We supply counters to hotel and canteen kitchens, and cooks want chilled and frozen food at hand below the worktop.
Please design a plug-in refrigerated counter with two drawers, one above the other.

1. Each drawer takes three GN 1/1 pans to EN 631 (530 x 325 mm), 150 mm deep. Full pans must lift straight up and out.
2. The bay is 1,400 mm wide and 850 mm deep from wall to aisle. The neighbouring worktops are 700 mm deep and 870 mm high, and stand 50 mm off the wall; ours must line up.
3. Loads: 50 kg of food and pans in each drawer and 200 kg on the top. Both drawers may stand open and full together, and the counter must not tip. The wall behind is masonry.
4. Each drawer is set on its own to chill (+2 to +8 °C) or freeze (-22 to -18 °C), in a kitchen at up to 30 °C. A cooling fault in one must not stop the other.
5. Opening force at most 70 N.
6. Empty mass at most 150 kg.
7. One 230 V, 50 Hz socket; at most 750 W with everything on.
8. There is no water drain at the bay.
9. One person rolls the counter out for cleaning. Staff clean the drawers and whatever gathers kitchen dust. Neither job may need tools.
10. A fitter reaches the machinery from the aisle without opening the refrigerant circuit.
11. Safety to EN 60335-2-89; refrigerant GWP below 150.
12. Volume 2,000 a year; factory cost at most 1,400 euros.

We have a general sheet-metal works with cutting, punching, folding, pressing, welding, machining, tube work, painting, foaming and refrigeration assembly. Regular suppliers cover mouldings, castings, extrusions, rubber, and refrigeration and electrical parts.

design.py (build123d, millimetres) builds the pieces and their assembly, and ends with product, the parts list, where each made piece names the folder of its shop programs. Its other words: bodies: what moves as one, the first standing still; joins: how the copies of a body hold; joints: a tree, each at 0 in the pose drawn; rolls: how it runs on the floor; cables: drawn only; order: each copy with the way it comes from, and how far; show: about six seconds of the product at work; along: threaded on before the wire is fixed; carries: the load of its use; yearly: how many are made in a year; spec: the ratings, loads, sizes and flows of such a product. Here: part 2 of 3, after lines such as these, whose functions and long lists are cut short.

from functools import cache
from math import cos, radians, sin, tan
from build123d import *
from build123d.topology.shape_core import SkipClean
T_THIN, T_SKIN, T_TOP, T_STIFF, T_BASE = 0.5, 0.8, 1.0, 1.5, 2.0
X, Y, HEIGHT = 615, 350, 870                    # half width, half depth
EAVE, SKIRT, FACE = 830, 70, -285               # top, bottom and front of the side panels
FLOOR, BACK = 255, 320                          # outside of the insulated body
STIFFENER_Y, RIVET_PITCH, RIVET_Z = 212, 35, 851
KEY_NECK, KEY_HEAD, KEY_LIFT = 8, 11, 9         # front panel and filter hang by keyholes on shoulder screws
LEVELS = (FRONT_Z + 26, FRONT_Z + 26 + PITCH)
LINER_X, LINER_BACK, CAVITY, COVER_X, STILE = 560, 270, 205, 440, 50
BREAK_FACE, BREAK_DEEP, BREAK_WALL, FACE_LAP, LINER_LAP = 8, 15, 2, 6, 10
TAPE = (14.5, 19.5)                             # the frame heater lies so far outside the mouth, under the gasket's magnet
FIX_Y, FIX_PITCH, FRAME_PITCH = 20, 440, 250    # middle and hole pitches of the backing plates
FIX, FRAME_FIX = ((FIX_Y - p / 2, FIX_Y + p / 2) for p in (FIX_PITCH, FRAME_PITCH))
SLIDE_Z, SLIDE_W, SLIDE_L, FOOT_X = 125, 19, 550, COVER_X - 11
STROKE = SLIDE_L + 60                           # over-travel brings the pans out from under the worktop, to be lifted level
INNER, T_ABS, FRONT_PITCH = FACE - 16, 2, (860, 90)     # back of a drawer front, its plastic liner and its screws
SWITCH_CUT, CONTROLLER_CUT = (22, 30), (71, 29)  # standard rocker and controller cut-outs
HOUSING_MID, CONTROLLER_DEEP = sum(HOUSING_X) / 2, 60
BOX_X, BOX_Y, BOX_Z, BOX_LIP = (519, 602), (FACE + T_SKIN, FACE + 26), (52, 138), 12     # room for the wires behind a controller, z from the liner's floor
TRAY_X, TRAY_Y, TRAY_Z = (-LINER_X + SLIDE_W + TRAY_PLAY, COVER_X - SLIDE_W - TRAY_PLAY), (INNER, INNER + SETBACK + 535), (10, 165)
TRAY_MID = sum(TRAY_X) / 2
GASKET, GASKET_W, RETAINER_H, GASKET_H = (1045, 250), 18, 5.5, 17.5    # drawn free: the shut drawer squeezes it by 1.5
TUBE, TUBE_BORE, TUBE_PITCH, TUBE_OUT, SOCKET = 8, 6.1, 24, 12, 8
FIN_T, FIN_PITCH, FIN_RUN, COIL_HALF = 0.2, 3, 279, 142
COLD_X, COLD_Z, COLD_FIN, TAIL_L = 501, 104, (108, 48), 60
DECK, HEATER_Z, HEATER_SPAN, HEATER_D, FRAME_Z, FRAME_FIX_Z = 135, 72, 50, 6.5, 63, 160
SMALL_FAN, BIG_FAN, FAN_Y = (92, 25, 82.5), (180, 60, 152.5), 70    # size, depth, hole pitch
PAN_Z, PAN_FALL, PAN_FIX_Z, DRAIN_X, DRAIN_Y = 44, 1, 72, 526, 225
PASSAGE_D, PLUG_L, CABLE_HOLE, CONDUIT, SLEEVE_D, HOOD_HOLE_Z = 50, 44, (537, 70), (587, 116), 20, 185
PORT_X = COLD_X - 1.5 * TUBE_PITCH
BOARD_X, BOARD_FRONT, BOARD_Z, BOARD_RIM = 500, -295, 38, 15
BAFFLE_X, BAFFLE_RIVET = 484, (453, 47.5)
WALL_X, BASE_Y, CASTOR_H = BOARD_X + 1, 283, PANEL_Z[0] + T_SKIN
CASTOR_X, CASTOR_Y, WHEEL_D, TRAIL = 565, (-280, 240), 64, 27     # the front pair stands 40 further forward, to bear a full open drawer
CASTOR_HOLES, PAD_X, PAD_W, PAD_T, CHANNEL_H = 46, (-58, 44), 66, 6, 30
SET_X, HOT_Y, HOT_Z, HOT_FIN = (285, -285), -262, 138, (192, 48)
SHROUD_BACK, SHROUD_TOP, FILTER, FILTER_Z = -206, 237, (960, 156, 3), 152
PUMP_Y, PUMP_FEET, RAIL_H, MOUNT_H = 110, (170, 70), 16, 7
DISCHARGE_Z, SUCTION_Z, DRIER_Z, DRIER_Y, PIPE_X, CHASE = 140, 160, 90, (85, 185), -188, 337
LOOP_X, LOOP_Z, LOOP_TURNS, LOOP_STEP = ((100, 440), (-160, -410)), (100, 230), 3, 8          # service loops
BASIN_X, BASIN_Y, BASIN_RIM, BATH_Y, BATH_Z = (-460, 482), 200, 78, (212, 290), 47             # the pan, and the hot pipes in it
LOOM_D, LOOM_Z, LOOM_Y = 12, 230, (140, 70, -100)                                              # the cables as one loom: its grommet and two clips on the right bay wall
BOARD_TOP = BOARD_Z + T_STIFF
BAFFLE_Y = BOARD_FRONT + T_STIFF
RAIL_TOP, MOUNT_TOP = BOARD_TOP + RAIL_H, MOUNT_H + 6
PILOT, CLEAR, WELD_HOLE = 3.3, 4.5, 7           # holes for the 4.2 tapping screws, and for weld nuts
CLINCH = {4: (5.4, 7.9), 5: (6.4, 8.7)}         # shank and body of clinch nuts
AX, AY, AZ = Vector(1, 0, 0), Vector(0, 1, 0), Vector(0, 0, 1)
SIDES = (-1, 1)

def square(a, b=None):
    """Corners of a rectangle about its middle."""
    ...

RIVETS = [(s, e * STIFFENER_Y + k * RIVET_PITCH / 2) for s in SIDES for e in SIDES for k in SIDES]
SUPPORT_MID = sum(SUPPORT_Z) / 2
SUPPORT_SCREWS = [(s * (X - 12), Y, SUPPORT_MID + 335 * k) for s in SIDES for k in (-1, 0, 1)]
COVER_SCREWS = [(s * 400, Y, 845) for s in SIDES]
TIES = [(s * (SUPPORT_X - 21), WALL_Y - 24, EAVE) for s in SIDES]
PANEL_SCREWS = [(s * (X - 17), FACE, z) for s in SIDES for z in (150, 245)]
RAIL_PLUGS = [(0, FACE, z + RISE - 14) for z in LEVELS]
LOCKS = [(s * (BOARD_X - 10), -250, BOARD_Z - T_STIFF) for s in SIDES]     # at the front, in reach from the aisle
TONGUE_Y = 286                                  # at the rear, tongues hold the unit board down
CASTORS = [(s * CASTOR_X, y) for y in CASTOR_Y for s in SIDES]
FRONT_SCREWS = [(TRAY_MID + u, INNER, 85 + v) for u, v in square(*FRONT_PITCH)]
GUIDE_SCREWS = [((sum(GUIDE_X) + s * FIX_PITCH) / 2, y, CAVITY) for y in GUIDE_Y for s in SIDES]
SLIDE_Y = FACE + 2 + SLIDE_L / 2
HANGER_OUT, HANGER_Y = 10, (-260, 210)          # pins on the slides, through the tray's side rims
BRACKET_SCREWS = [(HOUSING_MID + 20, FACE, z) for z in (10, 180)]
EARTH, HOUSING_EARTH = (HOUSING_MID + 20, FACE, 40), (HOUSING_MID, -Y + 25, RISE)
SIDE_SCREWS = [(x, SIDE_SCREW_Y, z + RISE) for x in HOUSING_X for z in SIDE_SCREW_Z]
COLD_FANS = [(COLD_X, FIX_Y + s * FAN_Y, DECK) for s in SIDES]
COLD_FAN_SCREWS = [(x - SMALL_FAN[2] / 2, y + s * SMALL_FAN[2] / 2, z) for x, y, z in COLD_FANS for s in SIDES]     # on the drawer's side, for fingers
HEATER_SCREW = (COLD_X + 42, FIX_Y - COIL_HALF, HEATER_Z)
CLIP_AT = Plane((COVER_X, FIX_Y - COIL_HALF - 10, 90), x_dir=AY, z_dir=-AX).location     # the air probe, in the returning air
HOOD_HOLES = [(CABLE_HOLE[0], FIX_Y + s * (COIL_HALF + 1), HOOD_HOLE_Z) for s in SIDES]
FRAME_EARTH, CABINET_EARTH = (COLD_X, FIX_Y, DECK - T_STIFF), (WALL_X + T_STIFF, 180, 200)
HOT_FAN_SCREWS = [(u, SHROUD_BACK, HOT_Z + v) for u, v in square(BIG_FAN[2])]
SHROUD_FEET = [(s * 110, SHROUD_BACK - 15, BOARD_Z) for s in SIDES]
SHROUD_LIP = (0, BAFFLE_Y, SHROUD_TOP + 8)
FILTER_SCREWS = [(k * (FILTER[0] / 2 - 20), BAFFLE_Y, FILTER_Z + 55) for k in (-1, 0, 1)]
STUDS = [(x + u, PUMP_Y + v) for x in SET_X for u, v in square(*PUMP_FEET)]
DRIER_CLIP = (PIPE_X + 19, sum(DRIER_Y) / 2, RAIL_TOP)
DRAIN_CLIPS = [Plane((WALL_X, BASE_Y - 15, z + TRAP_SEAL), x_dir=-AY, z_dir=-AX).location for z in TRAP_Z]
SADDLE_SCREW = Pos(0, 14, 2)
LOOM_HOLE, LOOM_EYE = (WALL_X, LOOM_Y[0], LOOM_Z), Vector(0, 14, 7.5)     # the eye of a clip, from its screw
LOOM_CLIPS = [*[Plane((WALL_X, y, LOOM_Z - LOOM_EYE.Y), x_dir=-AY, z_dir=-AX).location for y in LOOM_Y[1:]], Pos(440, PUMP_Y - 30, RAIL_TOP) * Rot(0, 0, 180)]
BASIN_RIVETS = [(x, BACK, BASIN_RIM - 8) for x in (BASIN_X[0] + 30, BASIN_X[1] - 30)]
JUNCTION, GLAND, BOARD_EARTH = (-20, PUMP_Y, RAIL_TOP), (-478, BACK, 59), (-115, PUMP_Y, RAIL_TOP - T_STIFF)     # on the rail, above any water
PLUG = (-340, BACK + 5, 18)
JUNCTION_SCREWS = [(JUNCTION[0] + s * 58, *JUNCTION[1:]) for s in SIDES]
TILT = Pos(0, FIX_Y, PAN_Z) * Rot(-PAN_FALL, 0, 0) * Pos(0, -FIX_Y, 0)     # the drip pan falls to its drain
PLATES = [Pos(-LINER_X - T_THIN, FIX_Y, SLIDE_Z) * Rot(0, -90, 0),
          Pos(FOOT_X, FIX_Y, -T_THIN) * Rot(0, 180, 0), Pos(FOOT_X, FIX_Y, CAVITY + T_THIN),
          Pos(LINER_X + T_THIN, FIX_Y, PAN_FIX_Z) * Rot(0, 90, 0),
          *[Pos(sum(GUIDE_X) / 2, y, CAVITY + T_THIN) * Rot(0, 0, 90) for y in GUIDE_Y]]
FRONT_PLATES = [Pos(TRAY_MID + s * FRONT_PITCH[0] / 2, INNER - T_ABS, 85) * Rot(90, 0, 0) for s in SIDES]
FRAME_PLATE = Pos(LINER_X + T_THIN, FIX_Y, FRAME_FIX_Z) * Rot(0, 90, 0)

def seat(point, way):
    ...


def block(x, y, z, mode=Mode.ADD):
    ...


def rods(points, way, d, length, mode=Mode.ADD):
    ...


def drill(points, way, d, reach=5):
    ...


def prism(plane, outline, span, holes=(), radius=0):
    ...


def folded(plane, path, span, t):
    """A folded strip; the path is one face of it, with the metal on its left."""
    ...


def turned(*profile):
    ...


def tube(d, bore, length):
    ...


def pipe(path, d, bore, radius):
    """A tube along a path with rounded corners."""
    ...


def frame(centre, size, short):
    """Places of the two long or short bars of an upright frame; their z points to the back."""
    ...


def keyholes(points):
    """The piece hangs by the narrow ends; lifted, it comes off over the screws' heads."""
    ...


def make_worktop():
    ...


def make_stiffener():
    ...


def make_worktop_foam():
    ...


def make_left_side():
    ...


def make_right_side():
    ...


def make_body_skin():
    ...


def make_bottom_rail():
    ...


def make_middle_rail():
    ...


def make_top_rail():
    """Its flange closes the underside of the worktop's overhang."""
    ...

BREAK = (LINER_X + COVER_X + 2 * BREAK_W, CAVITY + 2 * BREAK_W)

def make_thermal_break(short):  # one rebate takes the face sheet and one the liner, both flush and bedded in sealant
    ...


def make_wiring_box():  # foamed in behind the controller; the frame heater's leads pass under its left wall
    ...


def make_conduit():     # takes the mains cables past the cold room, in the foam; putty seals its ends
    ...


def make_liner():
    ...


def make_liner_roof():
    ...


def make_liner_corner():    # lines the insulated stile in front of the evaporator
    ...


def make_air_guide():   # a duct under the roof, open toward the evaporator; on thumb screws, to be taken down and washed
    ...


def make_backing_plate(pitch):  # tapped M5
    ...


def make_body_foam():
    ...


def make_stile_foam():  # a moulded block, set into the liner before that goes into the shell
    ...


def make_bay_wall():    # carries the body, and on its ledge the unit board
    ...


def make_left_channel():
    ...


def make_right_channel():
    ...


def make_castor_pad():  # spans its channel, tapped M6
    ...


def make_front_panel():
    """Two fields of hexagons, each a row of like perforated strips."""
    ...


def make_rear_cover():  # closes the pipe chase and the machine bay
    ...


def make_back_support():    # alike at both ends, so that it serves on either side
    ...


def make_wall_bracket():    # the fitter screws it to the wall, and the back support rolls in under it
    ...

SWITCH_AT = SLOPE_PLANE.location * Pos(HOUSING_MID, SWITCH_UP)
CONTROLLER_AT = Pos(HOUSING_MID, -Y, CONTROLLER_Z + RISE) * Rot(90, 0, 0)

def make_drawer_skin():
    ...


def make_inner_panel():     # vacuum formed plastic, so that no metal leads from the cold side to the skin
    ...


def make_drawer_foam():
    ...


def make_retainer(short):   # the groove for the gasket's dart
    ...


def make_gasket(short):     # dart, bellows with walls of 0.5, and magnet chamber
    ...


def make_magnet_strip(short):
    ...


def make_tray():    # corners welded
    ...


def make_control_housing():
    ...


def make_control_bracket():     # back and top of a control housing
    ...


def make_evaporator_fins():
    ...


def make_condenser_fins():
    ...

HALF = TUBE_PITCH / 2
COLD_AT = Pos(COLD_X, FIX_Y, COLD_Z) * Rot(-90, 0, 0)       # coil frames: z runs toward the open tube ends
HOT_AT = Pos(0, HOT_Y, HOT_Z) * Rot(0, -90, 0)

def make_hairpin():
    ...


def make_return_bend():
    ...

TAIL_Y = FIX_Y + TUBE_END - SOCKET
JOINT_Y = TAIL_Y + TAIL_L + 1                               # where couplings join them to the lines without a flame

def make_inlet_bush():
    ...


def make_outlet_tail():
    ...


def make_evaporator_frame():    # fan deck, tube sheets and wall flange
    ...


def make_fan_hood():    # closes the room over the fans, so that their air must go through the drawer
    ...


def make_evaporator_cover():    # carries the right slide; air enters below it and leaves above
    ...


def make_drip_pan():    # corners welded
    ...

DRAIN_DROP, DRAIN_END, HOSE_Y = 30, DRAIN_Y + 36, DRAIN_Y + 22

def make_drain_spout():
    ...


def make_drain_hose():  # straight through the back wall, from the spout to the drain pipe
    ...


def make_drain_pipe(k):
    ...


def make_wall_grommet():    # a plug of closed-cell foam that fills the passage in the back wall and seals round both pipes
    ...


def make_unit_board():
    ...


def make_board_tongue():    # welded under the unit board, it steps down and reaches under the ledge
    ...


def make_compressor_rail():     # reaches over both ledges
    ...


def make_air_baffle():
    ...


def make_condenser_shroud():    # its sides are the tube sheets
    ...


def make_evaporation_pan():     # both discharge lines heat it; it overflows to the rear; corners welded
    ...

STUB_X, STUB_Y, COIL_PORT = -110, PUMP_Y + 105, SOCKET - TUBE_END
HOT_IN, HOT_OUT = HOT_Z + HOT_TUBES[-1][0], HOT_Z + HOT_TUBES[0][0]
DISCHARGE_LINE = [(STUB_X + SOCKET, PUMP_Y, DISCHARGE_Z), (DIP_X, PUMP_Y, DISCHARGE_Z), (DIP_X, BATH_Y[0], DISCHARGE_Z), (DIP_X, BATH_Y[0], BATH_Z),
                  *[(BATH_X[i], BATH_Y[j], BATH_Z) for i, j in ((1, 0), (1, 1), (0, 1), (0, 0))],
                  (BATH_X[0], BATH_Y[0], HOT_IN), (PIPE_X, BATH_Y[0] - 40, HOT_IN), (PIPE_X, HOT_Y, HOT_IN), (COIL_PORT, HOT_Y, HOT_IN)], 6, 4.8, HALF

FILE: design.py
LIQUID_LINE = [(COIL_PORT, HOT_Y, HOT_OUT), (PIPE_X, HOT_Y, HOT_OUT), (PIPE_X, -120, HOT_OUT), (PIPE_X, -120, DRIER_Z), (PIPE_X, DRIER_Y[0] + SOCKET, DRIER_Z)], 6, 4.8, HALF

def service_loop(k, ahead=0):
    """Down the chase and three times round behind the compressor: a soft spring that lets the unit board come out 470 with the circuit shut."""
    (inner, outer), (low, high), y = LOOP_X[k], LOOP_Z, CHASE - ahead
    corners = [(inner, low), (outer, low), (outer, high), (inner, high)] * LOOP_TURNS + [(inner, SUCTION_Z)]
    return [(inner, y, LEVELS[k] + COLD_Z + HALF)] + [(x, y - LOOP_STEP * i, z) for i, (x, z) in enumerate(corners)]


def suction_line(k):
    x, loop = SET_X[k], service_loop(k)
    z, y = loop[0][2], loop[-1][1]
    return [(PORT_X, JOINT_Y + 1, z), (PORT_X, CHASE, z), *loop, (x, y, SUCTION_Z), (x, STUB_Y - SOCKET, SUCTION_Z)], 10, 8.1, 20


def capillary(k):
    """From the evaporator along the suction line, inside its sleeve, and on to the drier; about 4 m in each circuit."""
    x, drier, loop = SET_X[k] + 35 * SIDES[k], SET_X[k] + PIPE_X, service_loop(k, 6)
    (_, back, z), y = loop[0], loop[-1][1]
    return [(PORT_X, JOINT_Y + 1, z - TUBE_PITCH), (PORT_X, back, z - TUBE_PITCH), (PORT_X - 40, back, z), *loop,
            (x, y, SUCTION_Z), (x, y, DRIER_Z), (drier, y, DRIER_Z), (drier, DRIER_Y[1] - SOCKET, DRIER_Z)], 1.9, 0.7, 20


@cache
def make_discharge_line():
    return pipe(*DISCHARGE_LINE)


@cache
def make_liquid_line():
    return pipe(*LIQUID_LINE)


def make_suction_line(k):
    return pipe(*suction_line(k))


def make_capillary(k):
    return pipe(*capillary(k))


def make_pipe_sleeve(k):    # from the wall plug on, with a slit where the capillary enters
    loop = service_loop(k, 1)
    _, y, z = loop[0]
    with BuildPart() as part:
        add(pipe([(PORT_X, LINER_BACK + PLUG_L, z), (PORT_X, y, z), *loop, (SET_X[k] + 70 * SIDES[k], *loop[-1][1:])], 24, 12, 20))
        block((PORT_X - 45, PORT_X - 15), (y - 6.5, y - 3.5), (z - 13, z - 1), Mode.SUBTRACT)
    return part.part


@cache
def make_compressor():
    with BuildPart() as part:
        z = RAIL_TOP + MOUNT_H
        with BuildSketch(Plane.XY.offset(z + 1)), Locations((0, PUMP_Y)):
            SlotOverall(156, 140)
        extrude(amount=160)
        fillet(part.edges().filter_by(Plane.XY), 42)
        with BuildSketch(Plane.XY.offset(z + 112)), Locations((0, PUMP_Y)):
            SlotOverall(162, 146)
        extrude(amount=5)
        add(prism(Plane.XY, [(u, PUMP_Y + v) for u, v in ((-100, -50), (100, -50), (100, 50), (-100, 50))], (z, z + 2.5), radius=12))
        block((70, 120), (PUMP_Y - 21, PUMP_Y + 21), (z + 45, z + 105))      # relay, overload and capacitor
        rods([(STUB_X, PUMP_Y, DISCHARGE_Z)], AX, TUBE, 40)
        rods([(0, STUB_Y, SUCTION_Z), (-25, STUB_Y - 10, SUCTION_Z)], -AY, TUBE, 45)     # suction and sealed charging stub
        rods([(STUB_X, PUMP_Y, DISCHARGE_Z)], AX, TUBE_BORE, -STUB_X, Mode.SUBTRACT)
        rods([(0, STUB_Y, SUCTION_Z)], -AY, TUBE_BORE, STUB_Y - PUMP_Y, Mode.SUBTRACT)
        rods([(0, PUMP_Y, DISCHARGE_Z - 10)], AZ, 30, 40, Mode.SUBTRACT)
        drill([(u, PUMP_Y + v, z) for u, v in square(*PUMP_FEET)], AZ, 16)
    return part.part


@cache
def make_rubber_mount():    # the foot sits in its groove and touches no steel
    return turned((3.1, 0), (13, 0), (13, MOUNT_H), (8.2, MOUNT_H), (8.2, MOUNT_H + 2.5), (9.2, MOUNT_H + 2.5), (7.5, MOUNT_TOP), (3.1, MOUNT_TOP))


@cache
def make_drier():
    n = DRIER_Y[1] - DRIER_Y[0]
    return turned((3.05, 0), (4, 0), (4, 10), (9.5, 20), (9.5, n - 22), (2.2, n - 10), (2.2, n), (1, n), (1, n - 11), (8.7, n - 23), (8.7, 21), (3.05, 11))


@cache
def make_fan_frame(size, depth, pitch):
    with BuildPart() as part:
        with BuildSketch():
            RectangleRounded(size, size, 4)
        extrude(amount=4)
        rods([(0, 0, 0)], AZ, size, depth)
        Hole(size / 2 - 2)
        block((-size / 2 + 1, size / 2 - 1), (-3, 3), (0, 3))
        block((-3, 3), (-size / 2 + 1, size / 2 - 1), (0, 3))
        rods([(0, 0, 0)], AZ, size / 3, 4)
        rods([(0, 0, 0)], AZ, size / 5, depth - 6)
        drill([(u, v, 0) for u, v in square(pitch)], AZ, CLEAR)
    return part.part


@cache
def make_impeller(size, depth, pitch):
    with BuildPart() as part:
        rods([(0, 0, 4.1)], AZ, size / 3, depth - 6)
        with Locations((0, 0, depth / 2 + 1)), PolarLocations(size * 0.28, 5):
            Box(size * 0.32, depth, 1.5, rotation=(30, 0, 0))
        rods([(0, 0, 0)], AZ, size / 5 + 0.1, depth - 5.9, Mode.SUBTRACT)
    return part.part


@cache
def make_filter():
    with BuildPart() as part:
        (w, h, t), y = FILTER, BAFFLE_Y
        block((-w / 2, w / 2), (y - t, y), (FILTER_Z - h / 2, FILTER_Z + h / 2))
        block((-40, 40), (y - 20, y), (FILTER_Z, FILTER_Z + t))     # tab
        with Locations(*[(x, y, FILTER_Z) for x in SET_X]), GridLocations(14, 1, 19, 1):
            Box(5, 10, h - 20, mode=Mode.SUBTRACT)
        keyholes([(x, y - t / 2, z) for x, _, z in FILTER_SCREWS])
    return part.part


@cache
def make_frame_heater():    # a foil tape on the back of the face, with a tail to the wiring box
    with BuildPart() as part:
        y, z = (FACE + T_SKIN, FACE + BREAK_WALL), sum(BOX_Z) / 2
        for grow, mode in zip(TAPE[::-1], (Mode.ADD, Mode.SUBTRACT)):
            block((-LINER_X - grow, COVER_X + grow), y, (-grow, CAVITY + grow), mode)
        block((COVER_X + TAPE[0], BOX_X[0] - 1), y, (z - 4, z + 4))
    return part.part


@cache
def make_coupling(first, second, bore):     # pressed on both tubes by hand pliers
    r = first / 2 + 2
    return turned((first / 2, -14), (r, -14), (r, 14), (second / 2, 14), (second / 2, 1), (bore / 2, 1), (bore / 2, -1), (first / 2, -1))


@cache
def make_pipe_foot():   # the pipe lies along y, and snaps in from above
    with BuildPart() as part:
        height = BATH_Z - BOARD_TOP - T_TOP
        block((-5, 5), (-7, 7), (0, height + 1.2))
        drill([(0, 0, height)], AY, 6, 8)
    return part.part


@cache
def make_drier_clip():  # steel, since the capillary is brazed into the drier beside it; about its screw
    with BuildPart() as part:
        d, x, height = 19, PIPE_X - DRIER_CLIP[0], DRIER_Z - RAIL_TOP
        add(folded(Plane.XZ, [(x + d / 2 + 0.2, height), (x + d / 2 + 0.2, 0), (7, 0)], (-7, 7), T_SKIN))
        add(seat((x, -7, height), AY) * tube(d + 2 * T_SKIN, d, 14))
        drill([(0, 0, 0)], AZ, CLEAR)
    return part.part


@cache
def make_saddle():      # presses a pipe of 10 against the wall
    with BuildPart() as part:
        rods([(-6, 0, 5)], AX, 14, 12)
        block((-6, 6), (5, 7), (0, 5))
        block((-6, 6), (5, 20), (0, 2))
        block((-6, 6), (-7, 5), (-2, 5), Mode.SUBTRACT)
        drill([(0, 0, 5)], AX, 10, 7)
        drill([SADDLE_SCREW.position], AZ, CLEAR)
    return part.part


@cache
def make_heater():
    with BuildPart() as part:
        y, x = FIX_Y - COIL_HALF, (COLD_X - HEATER_SPAN / 2, COLD_X + HEATER_SPAN / 2)
        far = DRAIN_Y + 3   # keeps the drain thawed
        add(pipe([(x[0], y - 30, HEATER_Z), (x[0], far, HEATER_Z), (x[1], far, HEATER_Z), (x[1], y - 30, HEATER_Z)], HEATER_D, 0, 20))
        block((x[0] - 8, HEATER_SCREW[0] + 7), (y - 1, y), (HEATER_Z - 8, HEATER_Z + 8))
        drill([HEATER_SCREW], AY, 5.5)
    return part.part


@cache
def make_probe():
    return turned((0, 0), (3, 0), (3, 30), (0, 30))


@cache
def make_probe_clip():
    with BuildPart() as part:
        block((-5, 5), (-6, 10), (0, 2))
        rods([(-5, 10, 4)], AX, 8, 10)
        drill([(0, 10, 4)], AX, 6, 6)
        drill([(0, 0, 0)], AZ, CLEAR)
    return part.part

@cache
def make_loom_clip():   # about its screw
    with BuildPart() as part:
        block((-6, 6), (-6, LOOM_EYE.Y), (0, 2))
        rods([LOOM_EYE - AX * 6], AX, 2 * LOOM_EYE.Z, 12)
        drill([LOOM_EYE], AX, LOOM_D, 7)
        drill([(0, 0, 0)], AZ, CLEAR)
    return part.part


@cache
def make_cable_sleeve(grip):
    r = SLEEVE_D / 2
    return turned((0, grip + 1), (r - 2, grip + 1), (r - 2, -2), (r + 2, -2), (r + 2, 0), (r + 0.3, 0), (r + 0.3, grip), (r + 1, grip), (r - 1, grip + 3), (0, grip + 3))


@cache
def make_rail_plug():   # closes a foaming hole; its split shank snaps behind the rail
    with BuildPart() as part:
        add(turned((0, -4), (3, -3.5), (5.5, -1.5), (6, 0), (3.9, 0), (3.9, T_SKIN), (4.35, T_SKIN), (3.6, 4), (3.1, 4), (3.1, -2), (0, -2)))
        block((-5, 5), (-1, 1), (0, 4), Mode.SUBTRACT)
        block((-1, 1), (-5, 5), (0, 4), Mode.SUBTRACT)
    return part.part

def slide_member(half, hole, *lugs):
    """A channel along y with its stop lugs; x runs from the wall to the tray."""
    with BuildPart() as part:
        add(prism(Plane.XZ, half + [(u, -v) for u, v in half[::-1]], SLIDE_ENDS))
        drill([(0, y - SLIDE_Y, 0) for y in FIX], AX, hole, 20)
        for x, y, z in lugs:
            for s in SIDES:
                block(x, y, [s * v for v in z])
    return part.part


SLIDE_ENDS = (-SLIDE_L / 2, SLIDE_L / 2)
NOSE, TAIL = (-SLIDE_L / 2, 3 - SLIDE_L / 2), (SLIDE_L / 2, SLIDE_L / 2 + 1.5)
WAIST = (NOSE[1] + STROKE / 2, NOSE[1] + STROKE / 2 + 3)


@cache
def make_slide_outer():
    return slide_member([(0, 25), (14, 25), (14, 20), (12.5, 20), (12.5, 23.5), (1.5, 23.5)], 5.5, ((1, 4.5), NOSE, (10, 18)), ((0, 8), TAIL, (16, 25)))


@cache
def make_slide_middle():
    half = [(5.5, 21.4), (1.6, 21.4), (1.6, 23.4), (12.4, 23.4), (12.4, 21.4), (7.5, 21.4), (7.5, 15.6), (16.5, 15.6), (16.5, 14.1), (7.5, 14.1)]
    return slide_member(half, 11, ((2, 6), WAIST, (10, 18)), ((7, 14), NOSE, (6, 11)), ((5.5, 16), TAIL, (8, 15.6)))


@cache
def make_slide_inner(right):
    """With its bracket and two pins, on which the tray hangs."""
    with BuildPart() as part:
        u, top = SLIDE_W - 0.5, TRAY_Z[1] - T_SKIN - SLIDE_Z
        add(slide_member([(u, 14), (7.6, 14), (7.6, 12.5), (u - 1.5, 12.5)], 11, ((9, u), WAIST, (6, 11))))
        add(prism(Plane.XZ, [(u, 14), (u, top - 1), (u - 1, top), (3, top), (3, top - 1.5), (u - 1.5, top - 1.5), (u - 1.5, 14)], SLIDE_ENDS))
        rods([(SLIDE_W - HANGER_OUT, y - SLIDE_Y, top) for y in HANGER_Y], AZ, 5, 5)
        if right:
            mirror(about=Plane.XY, mode=Mode.REPLACE)
    return part.part


@cache
def make_castor_plate():
    with BuildPart() as part:
        with BuildSketch(Plane.XY.offset(CASTOR_H)):
            RectangleRounded(60, 60, 6)
        extrude(amount=-2.5)
        rods([(0, 0, CASTOR_H)], -AZ, 48, 8)
        rods([(0, 0, CASTOR_H)], -AZ, 12, 14)
        drill([(u, v, CASTOR_H) for u, v in square(CASTOR_HOLES)], AZ, 6.6, 3)
    return part.part


@cache
def make_castor_fork(braked):
    with BuildPart() as part:
        r, top = WHEEL_D / 2, CASTOR_H - 8.1
        rods([(0, 0, top)], -AZ, 52, 6)
        block((-TRAIL - 6, 0), (-15.5, 15.5), (top - 6, top - 3))
        leg = [(-TRAIL - 6, top - 3), (-TRAIL - 8.5, r - 1), (-TRAIL + 6, r - 6), (22, top - 8), (22, top - 3)]
        for s in SIDES:
            add(prism(Plane.XZ, leg, (s * 13, s * 15.5), radius=2))
            rods([(-TRAIL, s * 13, r)], AY * s, 18, 2.5)
        with BuildSketch(Plane.XZ), Locations((-TRAIL, r)):
            RegularPolygon(5, 6, major_radius=False, rotation=30)
        extrude(amount=20.5, both=True)
        block((-TRAIL - 7, -TRAIL + 7), (-13, 13), (r - 7, r + 7), Mode.SUBTRACT)
        rods([(-TRAIL, -22.5, r)], AY, 6, 45)
        drill([(0, 0, top)], AZ, 12.1, 7)
        if braked:      # side pedal
            add(prism(Plane.XZ, [(-TRAIL - 7, r - 7), (-TRAIL + 30, r - 2), (-TRAIL + 42, r + 8), (-TRAIL + 38, r + 13), (-TRAIL - 7, r + 7)], (-15.5, -17.5)))
            add(prism(Plane.XZ, [(-TRAIL + 26, r + 11), (-TRAIL + 42, r + 8), (-TRAIL + 42, r + 10), (-TRAIL + 26, r + 13)], (-15.5, -29)))
    return part.part


@cache
def make_castor_wheel():
    with BuildPart() as part:
        r = WHEEL_D / 2
        half = [(3.05, 12.9), (6, 12.9), (6, 8), (17, 8), (19, 11), (r, 11)]
        add(turned(*half, *[(u, -v) for u, v in half[::-1]]))
        fillet(part.edges().filter_by(GeomType.CIRCLE).group_by(SortBy.RADIUS)[-1], 6)
    return part.part


def snap_in(cut, depth):
    """The body behind a bezel, with a barb on each side behind the panel."""
    w, h = cut[0] / 2 - 0.2, cut[1] / 2 - 0.2
    block((-w, w), (-h, h), (-depth, 0))
    for s in SIDES:
        add(prism(Plane.XZ, [(s * w, -T_TOP), (s * (w + 0.7), -T_TOP), (s * w, -8)], (-5, 5)))
        block((s * (w - 3), s * (w - 1)), (-h, h), (-12, 0), Mode.SUBTRACT)


@cache
def make_switch():
    with BuildPart() as part:
        with BuildSketch():
            RectangleRounded(29, 37, 1.5)
        extrude(amount=3)
        chamfer(part.edges().group_by(Axis.Z)[-1], 1)
        snap_in(SWITCH_CUT, 18)
        block((-9, 9), (-12.5, 12.5), (0, 3), Mode.SUBTRACT)
        block((-7, 7), (-12.5, 12.5), (-5, 0), Mode.SUBTRACT)
        drill([(0, 0, -1)], AX, 2.1, 7.6)
    return part.part


@cache
def make_rocker():
    with BuildPart() as part:
        add(prism(Plane.YZ, [(-11.3, 3.2), (11.3, 3.2), (11.3, 7), (0, 6), (-11.3, 7)], (-8.8, 8.8)))
        add(prism(Plane.YZ, [(-2, -2), (2, -2), (10.5, 3.2), (-10.5, 3.2)], (-6.9, 6.9)))
        rods([(-7.5, 0, 0)], AX, 2, 15)
    return part.part


DIGITS, LAMPS = [(u, 1, 6) for u in (3, 13)], [(u, 5, 6) for u in (-19, -14)]


@cache
def make_controller():
    with BuildPart() as part:
        with BuildSketch():
            RectangleRounded(78, 35, 3)
        extrude(amount=7)
        chamfer(part.edges().group_by(Axis.Z)[-1], 1)
        snap_in(CONTROLLER_CUT, CONTROLLER_DEEP)
        block((-24, 24), (-12, 14), (6, 7), Mode.SUBTRACT)
        with BuildSketch(Plane.XY.offset(7)), GridLocations(62, 9.5, 2, 3):
            RectangleRounded(9, 8, 1.5)
        extrude(amount=0.8)
    return part.part


@cache
def make_led_digit():   # seven segments in one
    with BuildPart() as part:
        with BuildSketch():
            RectangleRounded(8, 14, 1)
            with GridLocations(1, 6.3, 1, 2):
                Rectangle(5.2, 4.9, mode=Mode.SUBTRACT)
        extrude(amount=0.4)
    return part.part


@cache
def make_status_lamp():
    return turned((0, 0), (1.5, 0), (1.5, 0.4), (0, 0.4))


@cache
def make_junction_box():
    with BuildPart() as part:
        block((-50, 50), (-35, 35), (0, 45))
        fillet(part.edges().filter_by(Axis.Z), 5)
        block((-66, 66), (-8, 8), (0, 3))
        drill([(s * 58, 0, 0) for s in SIDES], AZ, CLEAR)
    return part.part


def make_gland():
    with BuildPart() as part:
        add(turned((4, -8), (8, -8), (8, 0), (7.6, 3.5), (7.6, 5.5), (10.6, 5.5), (10.6, 20), (7.6, 25), (4, 25)))
        add(make_nut(10, 19, 3.5))
    return part.part


def make_mains_plug():  # CEE 7/4: two pins, and an earth contact on either side
    with BuildPart() as part:
        add(turned((0, 0), (5, 0), (8, 20), (18, 30), (18, 50), (0, 50)))
        rods([(s * 9.5, 0, 50) for s in SIDES], AZ, 4.8, 19)
        for s in SIDES:
            block((-2.5, 2.5), (s * 16, s * 19), (34, 50), Mode.SUBTRACT)
    return part.part


@cache
def make_tapping_screw(d, length):
    r = 0.95 * d
    return turned((0, -length), (0.1 * d, -length), (d / 2, 0.8 * d - length), (d / 2, 0), (r, 0), (r, 0.48 * d), (0.62 * d, 0.83 * d), (0, 0.83 * d))


@cache
def make_button_screw(d, length):
    r = {5: 4.75, 6: 5.25}[d]
    return turned((0, -length), (d / 2, -length), (d / 2, 0), (r, 0), (0.9 * r, 0.22 * d), (0.4 * r, 0.55 * d), (0, 0.55 * d))


@cache
def make_nut(d, af, height):
    with BuildPart() as part:
        with BuildSketch():
            RegularPolygon(af / 2, 6, major_radius=False)
            Circle(d / 2, mode=Mode.SUBTRACT)
        extrude(amount=height)
    return part.part


@cache
def make_hex_screw():
    with BuildPart() as part:
        add(make_nut(4, 8, 3.5))
        rods([(0, 0, 3.5)], -AZ, 5, 11.5)
    return part.part


@cache
def make_lock_nut():
    with BuildPart() as part:
        add(make_nut(6, 10, 5.2))
        add(turned((3, 5.2), (4.7, 5.2), (4, 7), (3, 7)))
    return part.part


def make_weld_nut():    # DIN 929 M5
    with BuildPart() as part:
        add(make_nut(5, 10, 4))
        rods([(0, 0, 0)], -AZ, WELD_HOLE - 0.05, 0.7)
        Hole(2.5)
    return part.part


@cache
def make_clinch_nut(d=5):
    shank, body = (v / 2 for v in CLINCH[d])
    return turned((d / 2, -0.9), (shank, -0.9), (shank, 0), (body, 0), (body, 2), (d / 2, 2))


@cache
def make_thumb_screw(d, length):    # DIN 464
    return turned((0, -length), (d / 2, -length), (d / 2, 0), (d, 0), (d, 1.5 * d), (2 * d, 1.5 * d), (2 * d, 2.3 * d), (0, 2.3 * d))


@cache
def make_shoulder_screw(grip):
    return turned((0, -6), (2.5, -6), (2.5, 0), (KEY_NECK / 2, 0), (KEY_NECK / 2, grip), (KEY_HEAD / 2, grip), (KEY_HEAD / 2, grip + 2), (0, grip + 2))


@cache
def make_stud(d, length):
    return turned((0, 0), (d / 2, 0), (d / 2, length), (0, length))


@cache
def make_washer():
    return turned((3.2, 0), (9, 0), (9, 1.6), (3.2, 1.6))


@cache
def make_rivet():
    head = [(1.25, 0), (2.2, 0), (1.8, 0.9), (1, 1.35), (0, 1.5)]
    return turned(*head, *[(r, -2.5 - z) for r, z in head[::-1]])


def both_levels(piece, *places):
    return [Pos(0, 0, z) * place * piece for z in LEVELS for place in places or [Pos()]]


def both_sets(piece, *places):
    return [Pos(x, 0, 0) * place * piece for x in SET_X for place in places or [Pos()]]


def seats(points, way, lift=0):
    return [seat(Vector(p) + way * lift, way) for p in points]


if __name__ == "__main__":
    screw, button, long_button, weld_nut = make_tapping_screw(4.2, 9.5), make_button_screw(5, 8), make_button_screw(5, 10), make_weld_nut()
    thumb, ports = make_thumb_screw(5, 10), [Pos(PORT_X, 0, COLD_Z + s * HALF) * Rot(-90, 0, 0) for s in SIDES]
    mouth, gasket = (TRAY_MID, FACE, CAVITY / 2), (TRAY_MID, INNER, CAVITY / 2)
    slides = [Pos(-LINER_X, SLIDE_Y, SLIDE_Z), Pos(COVER_X, SLIDE_Y, SLIDE_Z) * Rot(0, 180, 0)]
    halves = [Rot(0, 0, 180), Pos()]
    cold_fans, hot_fan = [Pos(p) for p in COLD_FANS], Pos(0, SHROUD_BACK, HOT_Z) * Rot(-90, 0, 0)
    earths = [*both_levels(seat(EARTH, -AY)), Pos(BOARD_EARTH), *both_levels(Pos(HOUSING_EARTH)), *both_levels(Pos(FRAME_EARTH)), seat(CABINET_EARTH, -AX)]
    hoses = both_levels(make_drain_hose(), TILT * seat((DRAIN_X, HOSE_Y, -DRAIN_DROP), AY))
    packed = Pos(0, 0, -(FIN_RUN + FIN_T) / 2)
    assembly = Compound(children=[
        Pos() * make_worktop(),  # Worktop-1
        *[Pos(0, e * STIFFENER_Y) * make_stiffener() for e in SIDES],  # Stiffener
        *[seat((s * X, y, RIVET_Z), AX * s) * make_rivet() for s, y in RIVETS],  # Worktop rivet
        Pos() * make_worktop_foam(),  # Worktop foam-1
        Pos() * make_left_side(),  # Left side-1
        Pos() * make_right_side(),  # Right side-1
        Pos() * make_body_skin(),  # Body skin-1
        Pos() * make_bottom_rail(),  # Bottom rail-1
        Pos() * make_middle_rail(),  # Middle rail-1
        Pos() * make_top_rail(),  # Top rail-1
        *[p * make_rail_plug() for p in seats(RAIL_PLUGS, AY)],  # Rail plug
        *both_levels(make_thermal_break(0), *frame(mouth, BREAK, 0)),  # Long break
        *both_levels(make_thermal_break(1), *frame(mouth, BREAK, 1)),  # Short break
        *both_levels(make_frame_heater()),  # Frame heater
        *both_levels(make_wiring_box()),  # Wiring box
        *both_levels(make_conduit(), seat((CONDUIT[0], BOX_Y[1] - 3, CONDUIT[1]), AY)),  # Conduit
        *both_levels(make_liner()),  # Liner
        *both_levels(make_liner_roof()),  # Liner roof
        *both_levels(make_liner_corner()),  # Liner corner
        *both_levels(make_air_guide()),  # Air guide
        *both_levels(thumb, *seats(GUIDE_SCREWS, -AZ, T_THIN)),  # Guide screw
        *both_levels(make_fan_hood()),  # Fan hood
        *both_levels(make_cable_sleeve(T_THIN), *[seat(p, AY * s) for p, s in zip(HOOD_HOLES, SIDES)]),  # Hood grommet
        *both_levels(make_backing_plate(FIX_PITCH), *PLATES),  # Backing plate
        *both_levels(make_backing_plate(FRAME_PITCH), FRAME_PLATE),  # Frame plate
        Pos() * make_body_foam(),  # Body foam-1
        *both_levels(make_stile_foam()),  # Stile foam
        *[p * make_bay_wall() for p in halves],  # Bay wall
        Pos() * make_left_channel(),  # Left channel-1
        Pos() * make_right_channel(),  # Right channel-1
        *[Pos(x, y, CASTOR_H + T_BASE) * halves[x > 0] * make_castor_pad() for x, y in CASTORS],  # Castor pad
        *[Pos(p) * make_castor_plate() for p in CASTORS],  # Castor plate
        *[Pos(p) * make_castor_fork(True) for p in CASTORS[:2]],  # Braked fork
        *[Pos(p) * make_castor_fork(False) for p in CASTORS[2:]],  # Castor fork
        *[seat((x - TRAIL, y, WHEEL_D / 2), AY) * make_castor_wheel() for x, y in CASTORS],  # Castor wheel
        *[seat((x + u, y + v, CASTOR_H - 2.5), -AZ) * make_button_screw(6, 12) for x, y in CASTORS for u, v in square(CASTOR_HOLES)],  # Castor screw
        Pos() * make_front_panel(),  # Front panel-1
        *[p * make_shoulder_screw(T_SKIN + 0.2) for p in seats(PANEL_SCREWS, -AY)],  # Panel screw
        *[p * weld_nut for p in seats(PANEL_SCREWS, AY, T_SKIN)],  # Panel nut
        Pos() * make_rear_cover(),  # Rear cover-1
        *[p * button for p in seats(SUPPORT_SCREWS, AY, T_SKIN + T_BASE) + seats(COVER_SCREWS, AY, T_SKIN)],  # Rear screw
        *[p * weld_nut for p in seats(SUPPORT_SCREWS, -AY, T_SKIN) + seats(COVER_SCREWS, -AY, T_TOP)],  # Rear nut
        *[p * make_back_support() for p in (Pos(0, 0, 2 * SUPPORT_MID) * Rot(0, 180, 0), Pos())],  # Back support
        *[p * make_clinch_nut() for p in seats(TIES, -AZ, T_BASE)],  # Tie nut
        *[Pos(p[0], 0) * make_wall_bracket() for p in TIES],  # Wall bracket
        *[p * thumb for p in seats(TIES, AZ, T_BASE)],  # Tie screw

        *both_levels(make_drawer_skin()),  # Drawer skin
        *both_levels(make_inner_panel()),  # Inner panel
        *both_levels(make_drawer_foam()),  # Drawer foam
        *both_levels(make_backing_plate(FRONT_PITCH[1]), *FRONT_PLATES),  # Front plate
        *both_levels(long_button, *seats(FRONT_SCREWS, AY, T_SKIN)),  # Front screw
        *both_levels(make_retainer(0), *frame(gasket, GASKET, 0)),  # Long retainer
        *both_levels(make_retainer(1), *frame(gasket, GASKET, 1)),  # Short retainer
        *both_levels(make_gasket(0), *frame(gasket, GASKET, 0)),  # Long gasket
        *both_levels(make_gasket(1), *frame(gasket, GASKET, 1)),  # Short gasket
        *both_levels(make_magnet_strip(0), *frame(gasket, GASKET, 0)),  # Long magnet
        *both_levels(make_magnet_strip(1), *frame(gasket, GASKET, 1)),  # Short magnet
        *both_levels(make_tray()),  # Tray
        *both_levels(make_slide_outer(), *slides),  # Slide outer
        *both_levels(make_slide_middle(), *slides),  # Slide middle
        *both_levels(make_slide_inner(False), slides[0]),  # Left slide inner
        *both_levels(make_slide_inner(True), slides[1]),  # Right slide inner
        *both_levels(long_button, *seats([(-LINER_X, y, SLIDE_Z) for y in FIX], AX, 1.5)),  # Left slide screw
        *both_levels(button, *seats([(COVER_X, y, SLIDE_Z) for y in FIX], -AX, 1.5)),  # Right slide screw

        *both_levels(make_control_housing()),  # Control housing
        *both_levels(make_control_bracket()),  # Control bracket
        *both_levels(button, *seats(BRACKET_SCREWS, -AY, T_STIFF)),  # Bracket screw
        *both_levels(weld_nut, *seats(BRACKET_SCREWS, AY, T_SKIN)),  # Bracket nut
        *both_levels(make_tapping_screw(3.5, 9.5), *seats(SIDE_SCREWS[:2], -AX), *seats(SIDE_SCREWS[2:], AX)),  # Housing screw
        *both_levels(make_switch(), SWITCH_AT),  # Switch
        *both_levels(make_rocker(), SWITCH_AT * Pos(0, 0, -1) * Rot(-8, 0, 0)),  # Lit rocker
        *both_levels(make_controller(), CONTROLLER_AT),  # Controller

        *both_levels(make_led_digit(), *[CONTROLLER_AT * Pos(p) for p in DIGITS]),  # LED digit
        *both_levels(make_status_lamp(), *[CONTROLLER_AT * Pos(p) for p in LAMPS]),  # Status lamp
        *both_levels(make_cable_sleeve(FACE + STILE - BOX_Y[1] + T_SKIN), seat((CABLE_HOLE[0], BOX_Y[1] - T_SKIN, CABLE_HOLE[1]), AY)),  # Cable grommet
        *[p * make_stud(4, 10) for p in earths],  # Earth stud
        *[p * Pos(0, 0, 2) * make_nut(4, 7, 3.2) for p in earths],  # Earth nut

        *both_levels(make_evaporator_frame()),  # Evaporator frame
        *both_levels(make_evaporator_fins(), COLD_AT * packed),  # Evaporator fins

        *[*both_levels(make_hairpin(), *[COLD_AT * Pos(p) for p in square(2 * TUBE_PITCH, TUBE_PITCH)]),
          *both_sets(make_hairpin(), *[HOT_AT * Pos(k * TUBE_PITCH, 0) for k in (-3, -1, 1, 3)])],  # Hairpin
        *[*both_levels(make_return_bend(), COLD_AT * Pos(0, -HALF), COLD_AT * Pos(0, HALF), COLD_AT * Pos(3 * HALF, 0) * Rot(0, 0, 90)),
          *both_sets(make_return_bend(), *[HOT_AT * Pos(k * TUBE_PITCH, 0) for k in (-2, 0, 2)])],  # Return bend
        *both_levels(make_inlet_bush(), Pos(0, TAIL_Y) * ports[0]),  # Inlet bush
        *both_levels(make_outlet_tail(), Pos(0, TAIL_Y) * ports[1]),  # Outlet tail
        *both_levels(make_coupling(6, 1.9, 1), Pos(0, JOINT_Y) * ports[0]),  # Inlet coupling
        *both_levels(make_coupling(10, 10, 8.1), Pos(0, JOINT_Y) * ports[1]),  # Outlet coupling
        *both_levels(make_fan_frame(*SMALL_FAN), *cold_fans),  # Evaporator fan
        *both_levels(make_impeller(*SMALL_FAN), *cold_fans),  # Evaporator impeller
        *both_levels(make_thumb_screw(4, 8), *seats(COLD_FAN_SCREWS, AZ, 4)),  # Evaporator fan screw
        *both_levels(make_clinch_nut(4), *seats(COLD_FAN_SCREWS, -AZ, T_STIFF)),  # Fan nut
        *both_levels(make_heater()),  # Defrost heater
        *both_levels(thumb, *seats([HEATER_SCREW], -AY, 1)),  # Heater screw
        *both_levels(make_clinch_nut(), *seats([HEATER_SCREW], AY, T_STIFF)),  # Heater nut
        *both_levels(make_probe(), seat((COLD_X, FIX_Y - COIL_HALF - 4, COLD_Z), AY)),  # Thermal cut-out
        *both_levels(make_probe(), seat((COLD_X, FIX_Y + COIL_HALF + 4, COLD_Z), -AY)),  # Coil probe
        *both_levels(make_probe(), CLIP_AT * seat((-15, 10, 4), AX)),  # Air probe
        *both_levels(make_probe_clip(), CLIP_AT),  # Probe clip
        *both_levels(screw, CLIP_AT * Pos(0, 0, 2)),  # Clip screw
        *both_levels(long_button, *seats([(LINER_X, y, FRAME_FIX_Z) for y in FRAME_FIX], -AX, T_STIFF)),  # Frame screw
        *both_levels(make_drip_pan(), TILT),  # Drip pan
        *both_levels(make_drain_spout(), TILT),  # Drain spout
        *both_levels(long_button, *seats([(LINER_X, y, PAN_FIX_Z) for y in FIX], -AX, T_SKIN)),  # Pan screw
        *both_levels(make_evaporator_cover()),  # Evaporator cover
        *both_levels(make_clinch_nut(), *seats([(COVER_X, y, SLIDE_Z) for y in FIX], AX, T_STIFF)),  # Cover nut
        *both_levels(long_button, *[seat((FOOT_X, y, z + s * T_STIFF), AZ * s) for z, s in ((0, 1), (CAVITY, -1)) for y in FIX]),  # Cover screw
        *both_levels(make_wall_grommet(), Pos(PORT_X, LINER_BACK, COLD_Z) * Rot(-90, 0, 0)),  # Wall grommet

        Pos() * make_unit_board(),  # Unit board-1
        *[Pos(0, TONGUE_Y) * p * make_board_tongue() for p in halves],  # Board tongue
        *[p * make_hex_screw() for p in seats(LOCKS, -AZ)],  # Board screw
        *[p * make_clinch_nut() for p in seats(LOCKS, AZ, 2 * T_STIFF)],  # Board nut
        Pos() * make_compressor_rail(),  # Compressor rail-1
        Pos() * make_air_baffle(),  # Air baffle-1
        *[seat((s * BAFFLE_RIVET[0], BOARD_FRONT, BAFFLE_RIVET[1]), -AY) * make_rivet() for s in SIDES],  # Baffle rivet
        *both_sets(screw, seat(SHROUD_LIP, -AY)),  # Baffle screw
        Pos() * make_filter(),  # Air filter-1
        *[p * make_shoulder_screw(FILTER[2] + 0.2) for p in seats(FILTER_SCREWS, -AY)],  # Filter screw
        *[p * make_clinch_nut() for p in seats(FILTER_SCREWS, AY, T_TOP)],  # Filter nut
        *both_sets(make_condenser_shroud()),  # Condenser shroud
        *both_sets(screw, *seats(SHROUD_FEET, -AZ)),  # Shroud screw
        *both_sets(make_condenser_fins(), HOT_AT * packed),  # Condenser fins
        *both_sets(make_fan_frame(*BIG_FAN), hot_fan),  # Condenser fan
        *both_sets(make_impeller(*BIG_FAN), hot_fan),  # Condenser impeller
        *both_sets(screw, *seats(HOT_FAN_SCREWS, AY, 4)),  # Condenser fan screw
        *both_sets(make_compressor()),  # Compressor
        *[Pos(x, y, RAIL_TOP - T_STIFF) * make_stud(6, 25) for x, y in STUDS],  # Compressor stud
        *[Pos(x, y, RAIL_TOP) * make_rubber_mount() for x, y in STUDS],  # Rubber mount
        *[Pos(x, y, RAIL_TOP + MOUNT_TOP) * make_washer() for x, y in STUDS],  # Mount washer
        *[Pos(x, y, RAIL_TOP + MOUNT_TOP + 1.6) * make_lock_nut() for x, y in STUDS],  # Mount nut
        *both_sets(make_discharge_line()),  # Discharge line
        *both_sets(make_liquid_line()),  # Liquid line
        *both_sets(make_drier(), seat((PIPE_X, DRIER_Y[0], DRIER_Z), AY)),  # Filter drier
        *both_sets(make_drier_clip(), Pos(DRIER_CLIP)),  # Drier clip
        *both_sets(screw, *seats([DRIER_CLIP], AZ, T_SKIN)),  # Drier screw
        *both_sets(make_pipe_foot(), *[Pos(x, y, BOARD_TOP + T_TOP) * Rot(0, 0, 90) for x, y in zip((100, -100), BATH_Y)]),  # Pipe foot
        Pos() * make_suction_line(0),  # Lower suction line-1
        Pos() * make_suction_line(1),  # Upper suction line-1
        Pos() * make_capillary(0),  # Lower capillary-1
        Pos() * make_capillary(1),  # Upper capillary-1
        Pos() * make_pipe_sleeve(0),  # Lower pipe sleeve-1
        Pos() * make_pipe_sleeve(1),  # Upper pipe sleeve-1
        hoses[0],  # Lower drain hose-1
        hoses[1],  # Upper drain hose-1
        Pos() * make_drain_pipe(0),  # Lower drain pipe-1
        Pos() * make_drain_pipe(1),  # Upper drain pipe-1
        *[p * make_saddle() for p in DRAIN_CLIPS],  # Drain clip
        *[p * SADDLE_SCREW * screw for p in DRAIN_CLIPS],  # Drain screw
        seat(LOOM_HOLE, AX) * make_cable_sleeve(T_STIFF),  # Bay grommet-1
        *[p * make_loom_clip() for p in LOOM_CLIPS],  # Loom clip
        *[p * Pos(0, 0, 2) * screw for p in LOOM_CLIPS],  # Loom screw
        Pos() * make_evaporation_pan(),  # Evaporation pan-1
        *[p * make_rivet() for p in seats(BASIN_RIVETS, AY)],  # Basin rivet
        Pos(JUNCTION) * make_junction_box(),  # Junction box-1
        *[p * screw for p in seats(JUNCTION_SCREWS, AZ, 3)],  # Junction screw
        seat(GLAND, AY) * make_gland(),  # Cable gland-1
        seat(Vector(GLAND) - AY * T_STIFF, -AY) * make_nut(16, 22, 5),  # Gland nut-1
        seat(PLUG, AX) * make_mains_plug(),  # Mains plug-1
    ])


# ---- The product
def made(material, finish, *names, **more):
    return {n: {"folder": n.lower().replace(" ", "_"), "material": material, "finish": finish, **more} for n in names}


def bought(what, *names, **more):
    return {n: {"bought": what, **more} for n in names}


def of(name, k=0, each=1):
    """The k-th lot of copies of a piece."""
    return [f"{name}-{k * each + i + 1}" for i in range(each)]


def put(copies, way=None, travel=30, **more):
    return {"put": [copies] if isinstance(copies, str) else copies, **({"from": list(way), "travel": travel} if way else {}), **more}


def group(name, steps, way=None, travel=30, **more):
    return [{"group": name, "steps": steps}, put("@" + name, way, travel, **more)]


def join(kind, these, *those):
    return [[a, b, kind] for a in ([these] if isinstance(these, str) else these) for b in those]


def cable(d, finish, *points):
    """Runs straight from point to point, rounding each corner."""
    points, through = [Vector(p) for p in points], []
    for k, (a, b) in enumerate(zip(points, points[1:])):
        way, r = (b - a).normalized(), min(10, (b - a).length / 3)
        through += [["cabinet", a + way * r * (k > 0), way], ["cabinet", b - way * r * (k < len(points) - 2), way]]
    return {"d": d, "finish": finish, "through": through}


NAMES, out = ("lower", "upper"), -AY * 600
joins, bodies, joints, cables, flows = [], {"cabinet": ["Body skin-1"]}, [], [], []
shell, liners, cold, drains, hot, piping, fitting, drawers, ties = ([] for _ in range(9))
to_stud = [Vector(BOARD_EARTH) + p for p in ((0, -80, 10), AZ * 40, AZ * 6)]
RAILS, SIDE_PANELS = ("Bottom rail-1", "Middle rail-1", "Top rail-1"), ("Left side-1", "Right side-1")


def hinge(name, on, copies, at, axis, **more):
    bodies[name] = copies
    joints.append({"name": name, "type": "hinge", "on": on, "moves": name, "at": at, "axis": axis, **more})


def slide(name, on, copies, at, **more):
    """Each of a slide's two stages gives half of the stroke."""
    bodies[name] = copies
    joints.append({"name": name, "type": "slide", "on": on, "moves": name, "at": at, "axis": -AY, "range": [0, STROKE / 2], **more})


def loom(i):
    """One cable of the loom: through the bay wall and along it, clear of pan and hot pipes; in a bight that lets the unit board out; and along the board."""
    first, second, last = ((p * Pos(LOOM_EYE)).position for p in LOOM_CLIPS)
    lane, bight, board = WALL_X - 30, second.Y - 50, last.Y - 36
    path = [Vector(p) for p in ((CONDUIT[0] - 6, BACK, LOOM_Z), (CONDUIT[0] - 6, *LOOM_HOLE[1:]), (lane, *LOOM_HOLE[1:]), first + AY * 20, (first.X, bight, LOOM_Z),
                                (lane, bight, last.Z + 20), (lane, last.Y, last.Z), last - AX * 30, (last.X - 30, board, last.Z),
                                (last.X - 70, board, BOARD_TOP + LOOM_EYE.Z), (JUNCTION[0] + 70, board, BOARD_TOP + LOOM_EYE.Z))]
    u, v = ((-2.5, -2.5), (-5, 0), (2.5, -2.5), (-2.5, 2.5), (5, 0), (2.5, 2.5), (0, 0))[i]
    aside, points = Vector(u, 0, v), []
    for a, b, c in zip(path, path[1:], path[2:] + [path[-1] - AX]):
        way = (b - a).normalized()
        mitre = way + (c - b).normalized()
        aside -= way * aside.dot(mitre) / way.dot(mitre)
        points.append(b + aside)
    return points


def pull(name, out):
    return {"move": {f"{name} {j}": out / 2 for j in ("left runner", "right runner", "drawer")}, "seconds": 1.3}


joins += join("weld", SIDE_PANELS, "Body skin-1", *RAILS) + join("weld", RAILS[0], "Body skin-1")     # spot welds on the skin, TIG on the rails
joins += [j for k, side in enumerate(SIDE_PANELS) for j in join("weld", of("Rear nut", k, 3) + of("Panel nut", k, 2), side)] + join("weld", "Worktop-1", *of("Rear nut", 3, 2))
joins += join("weld", of("Bracket nut", 0, 4) + of("Wiring box", 0, 2), SIDE_PANELS[1]) + join("rests", "Front panel-1", *of("Panel screw", 0, 4)) + join("rests", "Air filter-1", *of("Filter screw", 0, 3))
joins += join("glue", "Body foam-1", "Body skin-1", *SIDE_PANELS, *RAILS, "Worktop foam-1") + join("glue", "Worktop foam-1", "Worktop-1")
joins += join("press", "Compressor rail-1", "Earth stud-3", *of("Compressor stud", 0, 8)) + join("weld", "Compressor rail-1", "Unit board-1") + join("press", "Unit board-1", *of("Board nut", 0, 2)) + join("weld", "Unit board-1", *of("Board tongue", 0, 2))
joins += join("press", "Earth stud-8", "Bay wall-2") + join("press", of("Filter nut", 0, 3), "Air baffle-1") + join("press", "Bay grommet-1", "Bay wall-2")
